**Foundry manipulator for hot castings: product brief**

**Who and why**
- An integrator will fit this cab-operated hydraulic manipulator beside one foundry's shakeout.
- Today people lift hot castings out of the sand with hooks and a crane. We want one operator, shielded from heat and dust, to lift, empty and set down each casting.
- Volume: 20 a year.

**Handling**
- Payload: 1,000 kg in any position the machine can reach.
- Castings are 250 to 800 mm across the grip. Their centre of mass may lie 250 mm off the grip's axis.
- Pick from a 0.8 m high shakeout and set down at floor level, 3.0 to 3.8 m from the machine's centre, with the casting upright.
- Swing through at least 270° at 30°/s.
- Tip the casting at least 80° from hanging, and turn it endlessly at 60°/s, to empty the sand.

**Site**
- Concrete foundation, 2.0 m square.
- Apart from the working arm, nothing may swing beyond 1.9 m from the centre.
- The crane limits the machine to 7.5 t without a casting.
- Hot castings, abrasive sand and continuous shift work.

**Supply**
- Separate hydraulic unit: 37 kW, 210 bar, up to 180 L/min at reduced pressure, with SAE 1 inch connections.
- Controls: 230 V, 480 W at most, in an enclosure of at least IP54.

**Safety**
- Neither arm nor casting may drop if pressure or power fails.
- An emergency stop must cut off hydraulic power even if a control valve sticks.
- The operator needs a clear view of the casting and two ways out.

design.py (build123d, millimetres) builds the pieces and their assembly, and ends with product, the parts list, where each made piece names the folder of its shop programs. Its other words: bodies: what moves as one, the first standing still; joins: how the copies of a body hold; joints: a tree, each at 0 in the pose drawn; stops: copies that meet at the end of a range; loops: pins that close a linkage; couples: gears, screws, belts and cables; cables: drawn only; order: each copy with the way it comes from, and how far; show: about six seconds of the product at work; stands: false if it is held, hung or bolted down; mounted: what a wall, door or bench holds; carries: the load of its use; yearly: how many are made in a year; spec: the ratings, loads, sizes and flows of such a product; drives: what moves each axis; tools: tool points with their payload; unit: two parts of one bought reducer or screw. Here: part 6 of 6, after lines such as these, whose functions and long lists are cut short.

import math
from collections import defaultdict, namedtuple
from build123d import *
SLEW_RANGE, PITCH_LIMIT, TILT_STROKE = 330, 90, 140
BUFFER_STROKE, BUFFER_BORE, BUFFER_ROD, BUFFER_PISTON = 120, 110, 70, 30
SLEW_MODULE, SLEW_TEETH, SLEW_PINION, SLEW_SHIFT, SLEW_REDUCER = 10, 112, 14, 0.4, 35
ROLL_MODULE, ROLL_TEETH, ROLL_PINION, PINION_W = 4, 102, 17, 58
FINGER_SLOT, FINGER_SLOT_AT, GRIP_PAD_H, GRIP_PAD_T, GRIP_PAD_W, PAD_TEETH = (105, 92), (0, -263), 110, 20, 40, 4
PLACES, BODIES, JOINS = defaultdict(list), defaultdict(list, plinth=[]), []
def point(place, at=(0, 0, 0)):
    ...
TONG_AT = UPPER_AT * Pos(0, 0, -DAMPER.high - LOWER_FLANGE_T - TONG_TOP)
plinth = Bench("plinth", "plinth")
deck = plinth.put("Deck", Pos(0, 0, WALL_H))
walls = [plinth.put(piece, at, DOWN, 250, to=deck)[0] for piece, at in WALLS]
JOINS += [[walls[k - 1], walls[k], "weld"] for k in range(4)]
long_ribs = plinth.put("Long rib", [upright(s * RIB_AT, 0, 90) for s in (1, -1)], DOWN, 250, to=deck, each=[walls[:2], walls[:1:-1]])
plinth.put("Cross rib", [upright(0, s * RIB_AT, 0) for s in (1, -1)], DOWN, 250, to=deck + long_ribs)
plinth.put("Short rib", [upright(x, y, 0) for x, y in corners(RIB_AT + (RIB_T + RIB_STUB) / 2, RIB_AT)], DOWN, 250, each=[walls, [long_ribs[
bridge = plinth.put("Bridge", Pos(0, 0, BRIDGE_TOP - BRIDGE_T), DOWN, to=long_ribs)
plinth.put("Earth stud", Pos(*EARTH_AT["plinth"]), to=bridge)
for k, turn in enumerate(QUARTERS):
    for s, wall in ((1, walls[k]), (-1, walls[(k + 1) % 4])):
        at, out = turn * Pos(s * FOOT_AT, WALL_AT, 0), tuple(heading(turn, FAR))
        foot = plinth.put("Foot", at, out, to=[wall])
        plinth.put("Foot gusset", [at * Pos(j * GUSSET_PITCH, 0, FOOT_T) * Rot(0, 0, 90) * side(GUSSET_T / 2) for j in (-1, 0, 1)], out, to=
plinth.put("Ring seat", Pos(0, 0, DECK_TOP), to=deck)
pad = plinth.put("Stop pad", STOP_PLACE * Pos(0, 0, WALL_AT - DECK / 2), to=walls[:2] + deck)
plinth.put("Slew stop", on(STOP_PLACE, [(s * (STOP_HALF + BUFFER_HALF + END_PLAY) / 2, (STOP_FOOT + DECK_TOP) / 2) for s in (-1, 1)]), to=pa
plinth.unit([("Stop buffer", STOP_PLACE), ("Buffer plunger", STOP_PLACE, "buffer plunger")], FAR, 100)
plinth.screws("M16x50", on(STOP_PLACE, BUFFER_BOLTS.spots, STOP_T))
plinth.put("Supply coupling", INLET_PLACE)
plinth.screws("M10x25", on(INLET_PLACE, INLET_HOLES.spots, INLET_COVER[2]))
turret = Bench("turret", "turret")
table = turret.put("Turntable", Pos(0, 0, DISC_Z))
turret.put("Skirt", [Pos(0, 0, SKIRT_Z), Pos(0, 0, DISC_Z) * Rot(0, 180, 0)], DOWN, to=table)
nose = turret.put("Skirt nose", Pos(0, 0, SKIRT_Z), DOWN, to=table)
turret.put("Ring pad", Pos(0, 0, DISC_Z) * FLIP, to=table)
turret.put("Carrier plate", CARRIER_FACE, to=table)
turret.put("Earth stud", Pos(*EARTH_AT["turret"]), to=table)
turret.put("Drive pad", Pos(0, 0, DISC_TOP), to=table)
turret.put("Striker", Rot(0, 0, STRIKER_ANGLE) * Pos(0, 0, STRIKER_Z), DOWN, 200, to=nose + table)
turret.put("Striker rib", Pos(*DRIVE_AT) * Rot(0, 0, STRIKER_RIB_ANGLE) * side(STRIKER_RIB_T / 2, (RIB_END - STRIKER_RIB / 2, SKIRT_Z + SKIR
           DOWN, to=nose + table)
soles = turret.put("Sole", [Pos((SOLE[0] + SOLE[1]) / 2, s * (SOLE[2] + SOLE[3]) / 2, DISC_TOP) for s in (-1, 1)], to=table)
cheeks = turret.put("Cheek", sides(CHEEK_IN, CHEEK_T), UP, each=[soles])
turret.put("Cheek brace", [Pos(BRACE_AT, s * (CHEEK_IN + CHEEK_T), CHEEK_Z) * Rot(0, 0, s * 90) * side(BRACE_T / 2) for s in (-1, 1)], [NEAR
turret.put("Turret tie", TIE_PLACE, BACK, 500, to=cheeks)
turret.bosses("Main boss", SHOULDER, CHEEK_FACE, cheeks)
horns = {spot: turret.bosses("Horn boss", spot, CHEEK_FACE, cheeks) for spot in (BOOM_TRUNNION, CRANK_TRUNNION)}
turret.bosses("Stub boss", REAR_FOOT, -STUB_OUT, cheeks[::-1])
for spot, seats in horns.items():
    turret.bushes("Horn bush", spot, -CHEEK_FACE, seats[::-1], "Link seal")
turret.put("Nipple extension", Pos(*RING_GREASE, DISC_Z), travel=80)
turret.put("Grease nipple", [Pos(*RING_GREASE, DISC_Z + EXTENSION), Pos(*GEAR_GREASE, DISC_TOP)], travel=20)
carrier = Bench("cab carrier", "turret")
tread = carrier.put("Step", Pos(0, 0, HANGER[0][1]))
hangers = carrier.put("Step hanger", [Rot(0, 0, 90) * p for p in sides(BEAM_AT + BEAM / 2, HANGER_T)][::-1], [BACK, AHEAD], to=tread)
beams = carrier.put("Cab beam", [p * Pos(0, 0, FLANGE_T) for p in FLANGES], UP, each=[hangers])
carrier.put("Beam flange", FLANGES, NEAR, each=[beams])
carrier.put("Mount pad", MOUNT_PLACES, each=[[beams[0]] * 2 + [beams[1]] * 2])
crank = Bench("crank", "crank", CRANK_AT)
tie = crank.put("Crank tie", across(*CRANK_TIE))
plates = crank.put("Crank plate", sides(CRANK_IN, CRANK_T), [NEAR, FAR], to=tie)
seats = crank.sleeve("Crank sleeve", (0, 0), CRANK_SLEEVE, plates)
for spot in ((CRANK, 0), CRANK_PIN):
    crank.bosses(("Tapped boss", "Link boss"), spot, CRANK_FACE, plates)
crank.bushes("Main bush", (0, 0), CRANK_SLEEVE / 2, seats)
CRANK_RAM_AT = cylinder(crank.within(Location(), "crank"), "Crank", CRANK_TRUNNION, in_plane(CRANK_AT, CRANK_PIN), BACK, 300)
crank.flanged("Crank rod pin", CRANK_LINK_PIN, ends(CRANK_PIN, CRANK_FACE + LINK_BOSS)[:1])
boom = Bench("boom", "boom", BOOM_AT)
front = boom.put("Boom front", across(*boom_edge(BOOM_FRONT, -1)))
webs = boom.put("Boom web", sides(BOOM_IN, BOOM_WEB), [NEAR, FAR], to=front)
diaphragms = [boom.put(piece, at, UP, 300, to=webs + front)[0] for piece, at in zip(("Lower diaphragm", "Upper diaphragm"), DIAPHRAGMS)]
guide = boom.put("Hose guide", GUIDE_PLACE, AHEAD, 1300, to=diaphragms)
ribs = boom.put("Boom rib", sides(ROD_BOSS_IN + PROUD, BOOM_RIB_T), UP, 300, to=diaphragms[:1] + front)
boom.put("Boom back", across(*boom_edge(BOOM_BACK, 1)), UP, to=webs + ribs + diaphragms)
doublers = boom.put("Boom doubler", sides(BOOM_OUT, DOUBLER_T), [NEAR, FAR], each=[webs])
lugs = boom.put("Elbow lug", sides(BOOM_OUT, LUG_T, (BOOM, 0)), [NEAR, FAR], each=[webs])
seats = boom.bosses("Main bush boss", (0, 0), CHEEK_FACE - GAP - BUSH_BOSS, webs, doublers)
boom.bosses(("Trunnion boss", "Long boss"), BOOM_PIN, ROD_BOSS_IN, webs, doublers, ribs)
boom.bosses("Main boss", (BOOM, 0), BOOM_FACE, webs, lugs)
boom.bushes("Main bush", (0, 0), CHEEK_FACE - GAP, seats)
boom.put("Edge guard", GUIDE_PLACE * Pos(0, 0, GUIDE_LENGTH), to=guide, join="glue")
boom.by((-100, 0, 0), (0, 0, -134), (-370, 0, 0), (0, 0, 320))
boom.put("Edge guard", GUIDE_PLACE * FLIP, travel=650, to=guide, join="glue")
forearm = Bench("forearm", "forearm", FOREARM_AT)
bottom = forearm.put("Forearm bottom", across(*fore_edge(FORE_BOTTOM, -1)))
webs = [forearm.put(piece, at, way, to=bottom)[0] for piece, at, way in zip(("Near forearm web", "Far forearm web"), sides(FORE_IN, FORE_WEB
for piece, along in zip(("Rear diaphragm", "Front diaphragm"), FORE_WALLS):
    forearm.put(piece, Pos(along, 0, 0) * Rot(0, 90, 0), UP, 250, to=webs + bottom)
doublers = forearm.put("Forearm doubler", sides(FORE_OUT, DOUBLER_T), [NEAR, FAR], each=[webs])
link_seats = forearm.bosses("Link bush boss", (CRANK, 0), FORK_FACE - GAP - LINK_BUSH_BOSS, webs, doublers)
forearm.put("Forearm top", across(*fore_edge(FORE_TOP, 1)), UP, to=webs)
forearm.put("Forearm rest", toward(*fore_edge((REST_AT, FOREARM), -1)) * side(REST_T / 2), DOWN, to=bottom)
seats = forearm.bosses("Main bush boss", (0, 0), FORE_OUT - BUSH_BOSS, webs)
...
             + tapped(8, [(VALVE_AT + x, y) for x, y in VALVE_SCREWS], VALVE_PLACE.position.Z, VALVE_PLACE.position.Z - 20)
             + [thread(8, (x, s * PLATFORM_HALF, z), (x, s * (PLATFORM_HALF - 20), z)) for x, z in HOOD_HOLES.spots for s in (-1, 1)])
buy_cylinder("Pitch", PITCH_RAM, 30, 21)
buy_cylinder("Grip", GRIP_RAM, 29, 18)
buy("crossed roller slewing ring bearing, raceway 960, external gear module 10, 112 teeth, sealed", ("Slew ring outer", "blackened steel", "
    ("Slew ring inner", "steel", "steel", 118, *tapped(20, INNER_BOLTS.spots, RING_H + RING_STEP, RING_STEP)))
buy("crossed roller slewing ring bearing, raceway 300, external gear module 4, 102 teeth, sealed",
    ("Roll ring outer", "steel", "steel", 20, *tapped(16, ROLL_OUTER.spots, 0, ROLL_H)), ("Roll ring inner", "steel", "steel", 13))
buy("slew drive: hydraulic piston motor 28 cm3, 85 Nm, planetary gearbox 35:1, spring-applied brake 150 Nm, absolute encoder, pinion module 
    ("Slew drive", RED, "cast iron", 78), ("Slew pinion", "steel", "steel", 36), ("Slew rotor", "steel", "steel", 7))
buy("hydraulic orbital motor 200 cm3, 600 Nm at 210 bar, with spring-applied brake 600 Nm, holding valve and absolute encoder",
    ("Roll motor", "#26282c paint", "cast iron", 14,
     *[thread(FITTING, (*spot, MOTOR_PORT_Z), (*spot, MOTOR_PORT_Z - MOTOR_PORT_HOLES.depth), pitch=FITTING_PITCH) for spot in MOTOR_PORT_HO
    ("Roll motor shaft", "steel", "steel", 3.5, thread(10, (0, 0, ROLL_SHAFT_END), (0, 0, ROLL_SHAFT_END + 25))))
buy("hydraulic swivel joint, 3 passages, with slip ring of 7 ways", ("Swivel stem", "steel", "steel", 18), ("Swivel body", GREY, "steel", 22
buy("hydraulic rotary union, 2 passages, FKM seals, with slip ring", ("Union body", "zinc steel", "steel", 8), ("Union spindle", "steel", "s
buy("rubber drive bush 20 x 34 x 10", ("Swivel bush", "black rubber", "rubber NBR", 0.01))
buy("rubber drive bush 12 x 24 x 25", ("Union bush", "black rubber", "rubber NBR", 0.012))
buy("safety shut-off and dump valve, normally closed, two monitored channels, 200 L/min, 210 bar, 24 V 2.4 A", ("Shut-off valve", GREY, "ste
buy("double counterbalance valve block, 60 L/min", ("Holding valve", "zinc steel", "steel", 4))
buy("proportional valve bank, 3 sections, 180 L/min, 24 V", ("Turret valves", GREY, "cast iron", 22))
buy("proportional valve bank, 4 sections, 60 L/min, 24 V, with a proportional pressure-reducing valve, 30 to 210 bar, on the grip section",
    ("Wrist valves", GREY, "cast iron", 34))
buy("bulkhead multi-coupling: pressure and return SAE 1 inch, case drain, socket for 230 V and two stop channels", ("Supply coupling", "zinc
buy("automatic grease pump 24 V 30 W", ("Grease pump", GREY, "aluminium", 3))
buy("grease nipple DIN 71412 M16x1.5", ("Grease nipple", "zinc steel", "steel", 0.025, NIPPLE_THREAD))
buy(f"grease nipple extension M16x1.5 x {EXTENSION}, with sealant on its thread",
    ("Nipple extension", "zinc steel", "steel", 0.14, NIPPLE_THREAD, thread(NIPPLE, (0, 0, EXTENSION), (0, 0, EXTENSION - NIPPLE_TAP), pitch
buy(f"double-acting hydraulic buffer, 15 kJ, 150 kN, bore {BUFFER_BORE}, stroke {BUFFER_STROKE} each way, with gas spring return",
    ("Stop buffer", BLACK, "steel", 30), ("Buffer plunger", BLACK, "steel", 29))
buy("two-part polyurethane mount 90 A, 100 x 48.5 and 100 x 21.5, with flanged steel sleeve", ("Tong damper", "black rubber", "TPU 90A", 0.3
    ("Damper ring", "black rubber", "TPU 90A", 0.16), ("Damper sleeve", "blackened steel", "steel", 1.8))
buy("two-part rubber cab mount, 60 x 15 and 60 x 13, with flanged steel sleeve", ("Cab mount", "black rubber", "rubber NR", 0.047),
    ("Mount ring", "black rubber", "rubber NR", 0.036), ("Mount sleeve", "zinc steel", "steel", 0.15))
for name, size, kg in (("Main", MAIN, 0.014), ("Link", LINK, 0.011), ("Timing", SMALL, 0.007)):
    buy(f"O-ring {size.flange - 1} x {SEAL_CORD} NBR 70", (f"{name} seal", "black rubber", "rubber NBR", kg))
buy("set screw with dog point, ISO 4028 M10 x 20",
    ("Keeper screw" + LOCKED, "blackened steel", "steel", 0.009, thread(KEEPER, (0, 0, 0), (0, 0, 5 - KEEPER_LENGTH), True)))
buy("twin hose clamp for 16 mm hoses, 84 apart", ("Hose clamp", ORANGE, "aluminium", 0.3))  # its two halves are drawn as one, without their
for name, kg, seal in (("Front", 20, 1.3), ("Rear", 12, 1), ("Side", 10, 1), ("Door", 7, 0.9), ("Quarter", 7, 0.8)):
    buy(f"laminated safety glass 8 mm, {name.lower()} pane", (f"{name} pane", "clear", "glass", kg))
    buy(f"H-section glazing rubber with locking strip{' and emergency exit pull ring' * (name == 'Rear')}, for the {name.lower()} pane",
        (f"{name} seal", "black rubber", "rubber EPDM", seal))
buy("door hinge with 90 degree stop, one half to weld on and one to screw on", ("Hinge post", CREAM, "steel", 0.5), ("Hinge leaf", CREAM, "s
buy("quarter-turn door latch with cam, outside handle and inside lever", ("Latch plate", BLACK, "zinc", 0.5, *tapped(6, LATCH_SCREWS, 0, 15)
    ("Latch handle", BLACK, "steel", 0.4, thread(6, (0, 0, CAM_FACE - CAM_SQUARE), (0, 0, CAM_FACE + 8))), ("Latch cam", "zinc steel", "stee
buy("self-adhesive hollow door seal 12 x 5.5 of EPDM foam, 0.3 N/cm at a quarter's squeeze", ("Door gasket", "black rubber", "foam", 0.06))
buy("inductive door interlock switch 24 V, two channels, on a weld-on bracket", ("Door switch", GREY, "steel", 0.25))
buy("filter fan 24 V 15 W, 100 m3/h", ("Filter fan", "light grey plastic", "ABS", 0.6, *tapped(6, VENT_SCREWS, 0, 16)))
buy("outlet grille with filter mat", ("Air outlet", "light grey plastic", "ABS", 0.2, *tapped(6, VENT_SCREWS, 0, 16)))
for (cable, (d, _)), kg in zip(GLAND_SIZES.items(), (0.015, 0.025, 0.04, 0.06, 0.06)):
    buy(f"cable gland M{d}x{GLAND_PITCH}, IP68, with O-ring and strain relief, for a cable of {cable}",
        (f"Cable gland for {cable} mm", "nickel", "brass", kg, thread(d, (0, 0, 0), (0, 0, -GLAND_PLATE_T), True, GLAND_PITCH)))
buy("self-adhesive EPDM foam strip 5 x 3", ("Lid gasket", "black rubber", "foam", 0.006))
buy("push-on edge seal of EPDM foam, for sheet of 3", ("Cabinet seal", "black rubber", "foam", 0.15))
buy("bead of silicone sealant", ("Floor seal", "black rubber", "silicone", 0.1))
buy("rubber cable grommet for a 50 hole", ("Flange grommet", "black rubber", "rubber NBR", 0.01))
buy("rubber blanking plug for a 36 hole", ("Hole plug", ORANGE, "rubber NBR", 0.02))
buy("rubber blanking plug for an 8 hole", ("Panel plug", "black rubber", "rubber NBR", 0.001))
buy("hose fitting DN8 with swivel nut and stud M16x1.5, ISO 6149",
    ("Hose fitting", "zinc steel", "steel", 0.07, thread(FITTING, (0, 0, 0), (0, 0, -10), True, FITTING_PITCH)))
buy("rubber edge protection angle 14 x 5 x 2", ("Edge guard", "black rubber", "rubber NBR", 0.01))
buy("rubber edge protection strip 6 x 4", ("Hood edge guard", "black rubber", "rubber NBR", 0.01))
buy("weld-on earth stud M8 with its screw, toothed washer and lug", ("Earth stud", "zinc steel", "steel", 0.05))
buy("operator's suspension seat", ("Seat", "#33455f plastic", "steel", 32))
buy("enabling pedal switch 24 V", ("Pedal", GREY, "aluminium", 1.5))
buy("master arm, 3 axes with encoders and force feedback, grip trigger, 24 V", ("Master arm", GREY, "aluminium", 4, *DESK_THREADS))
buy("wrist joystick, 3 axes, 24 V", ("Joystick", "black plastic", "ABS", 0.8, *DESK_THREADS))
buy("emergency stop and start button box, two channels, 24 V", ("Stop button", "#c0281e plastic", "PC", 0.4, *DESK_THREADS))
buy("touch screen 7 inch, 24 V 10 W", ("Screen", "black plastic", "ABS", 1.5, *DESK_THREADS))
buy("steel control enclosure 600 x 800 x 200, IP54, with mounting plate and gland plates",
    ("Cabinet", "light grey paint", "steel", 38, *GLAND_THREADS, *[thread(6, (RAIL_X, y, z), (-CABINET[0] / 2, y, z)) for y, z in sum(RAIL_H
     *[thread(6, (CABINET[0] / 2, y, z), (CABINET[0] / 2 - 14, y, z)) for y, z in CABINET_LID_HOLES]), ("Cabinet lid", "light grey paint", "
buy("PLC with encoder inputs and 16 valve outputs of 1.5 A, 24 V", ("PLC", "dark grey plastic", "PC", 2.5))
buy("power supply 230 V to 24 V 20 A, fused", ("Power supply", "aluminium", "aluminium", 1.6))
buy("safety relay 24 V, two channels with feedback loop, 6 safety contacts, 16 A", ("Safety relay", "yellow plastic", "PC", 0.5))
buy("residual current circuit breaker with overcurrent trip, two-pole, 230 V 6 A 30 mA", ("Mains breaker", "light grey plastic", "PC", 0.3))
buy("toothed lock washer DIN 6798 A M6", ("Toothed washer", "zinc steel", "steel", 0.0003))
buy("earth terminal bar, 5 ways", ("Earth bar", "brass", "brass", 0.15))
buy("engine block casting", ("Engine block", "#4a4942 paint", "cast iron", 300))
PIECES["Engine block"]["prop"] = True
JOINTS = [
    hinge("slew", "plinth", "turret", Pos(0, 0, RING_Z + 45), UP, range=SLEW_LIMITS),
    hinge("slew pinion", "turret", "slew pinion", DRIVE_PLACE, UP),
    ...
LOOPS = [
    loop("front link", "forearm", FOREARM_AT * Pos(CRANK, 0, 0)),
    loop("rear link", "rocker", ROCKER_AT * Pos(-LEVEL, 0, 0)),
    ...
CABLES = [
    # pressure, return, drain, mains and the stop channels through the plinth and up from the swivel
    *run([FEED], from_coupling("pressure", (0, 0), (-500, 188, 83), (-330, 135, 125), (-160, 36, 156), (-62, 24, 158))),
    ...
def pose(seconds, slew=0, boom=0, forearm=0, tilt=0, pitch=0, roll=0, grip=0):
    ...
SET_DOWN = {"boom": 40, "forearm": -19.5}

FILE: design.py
product = {
    "name": "Cab-operated hydraulic foundry manipulator robot arm",
    "yearly": 20,
    "pieces": PIECES,

    "bodies": BODIES,
    "joins": JOINS,
    "joints": JOINTS,
    "loops": LOOPS,
    "stops": [{"joint": "head tilt", "at": at, "between": ["Tilt rod-1", "Tilt barrel-1"]} for at in (-TILT_STROKE, 0)]
    + [{"joint": "buffer plunger", "at": s * BUFFER_STROKE, "between": ["Buffer plunger-1", "Stop buffer-1"]} for s in (-1, 1)]
    + [{"joint": "door", "at": 0, "between": ["Door-1", "Door gasket-1"]}, {"joint": "door", "at": 90, "between": ["Hinge leaf-1", "Hinge post-1"]}]
    + [{"joint": "latch", "at": at, "between": ["Latch handle-1", "Latch plate-1"]} for at in (0, 90)],
    "couples": [
        {"follows": "slew pinion", "drive": "slew", "ratio": SLEW_TEETH / SLEW_PINION, "between": ["Slew pinion-1", "Slew ring outer-1"]},
        {"follows": "slew rotor", "drive": "slew pinion", "ratio": SLEW_REDUCER, "between": ["Slew rotor-1", "Slew pinion-1"], "unit": True},
        {"follows": "roll pinion", "drive": "roll", "ratio": -ROLL_TEETH / ROLL_PINION, "between": ["Roll pinion-1", "Roll ring outer-1"]},
    ],
    # At 210 bar, the way the load asks: rated at a cylinder's worst lever, peak at its best.
    "drives": [
        {"joint": "slew", "by": ["Slew drive-1", "Slew rotor-1"], "rated": 18000, "peak": 21000, "speed": 30, "brake": True},
        {"joint": "boom", "by": ["Boom barrel-1", "Boom rod-1"], "rated": 56000, "peak": 105000, "speed": 25, "brake": True},
        {"joint": "forearm", "by": ["Crank barrel-1", "Crank rod-1"], "rated": 82000, "peak": 129000, "speed": 25, "brake": True},
        {"joint": "head tilt", "by": ["Tilt barrel-1", "Tilt rod-1"], "rated": 168000, "peak": 168000, "speed": 75, "brake": True},
        {"joint": "tong pitch", "by": ["Pitch barrel-1", "Pitch rod-1"], "rated": 24000, "peak": 34000, "speed": 30, "brake": True},
        {"joint": "roll", "by": ["Roll motor-1", "Roll motor shaft-1"], "rated": 3000, "peak": 3400, "speed": 60, "brake": True},
        {"joint": "grip", "by": ["Grip barrel-1", "Grip rod-1"], "rated": 65000, "peak": 83000, "speed": 13, "brake": True},
    ],
    "tools": [{"on": "Grip pad-1", "at": point(TONG_AT, (0, 0, FINGER_PLACE.position.Z + PAD_FOOT + GRIP_PAD_H / 2)), "payload_kg": 1000}],
    "carries": [{"on": [f"Grip pad-{k + 1}" for k in range(len(PLACES["Grip pad"]))], "newtons": 9810}],
    "cables": CABLES,
    "order": site.steps,
    "show": [
        pose(1.2, slew=-70, boom=20, forearm=10),
        pose(1.3, slew=-70, boom=30, forearm=-5, tilt=-100, pitch=70, roll=180),
        pose(1.3, slew=-30, **SET_DOWN),
        pose(0.5, slew=-30, grip=15, **SET_DOWN),
        pose(0.5, slew=-30, **SET_DOWN),
        pose(1.2),
    ],
    "stands": False,
    "mounted": [f"Foot-{k + 1}" for k in range(len(PLACES["Foot"]))],
    "spec": {"grams": 6_000_000, "volts": 230, "watts": 480},
    # Volts and watts are those of the controls alone; the drives take their 37 kW as oil, from a three-phase power unit that is left out
}
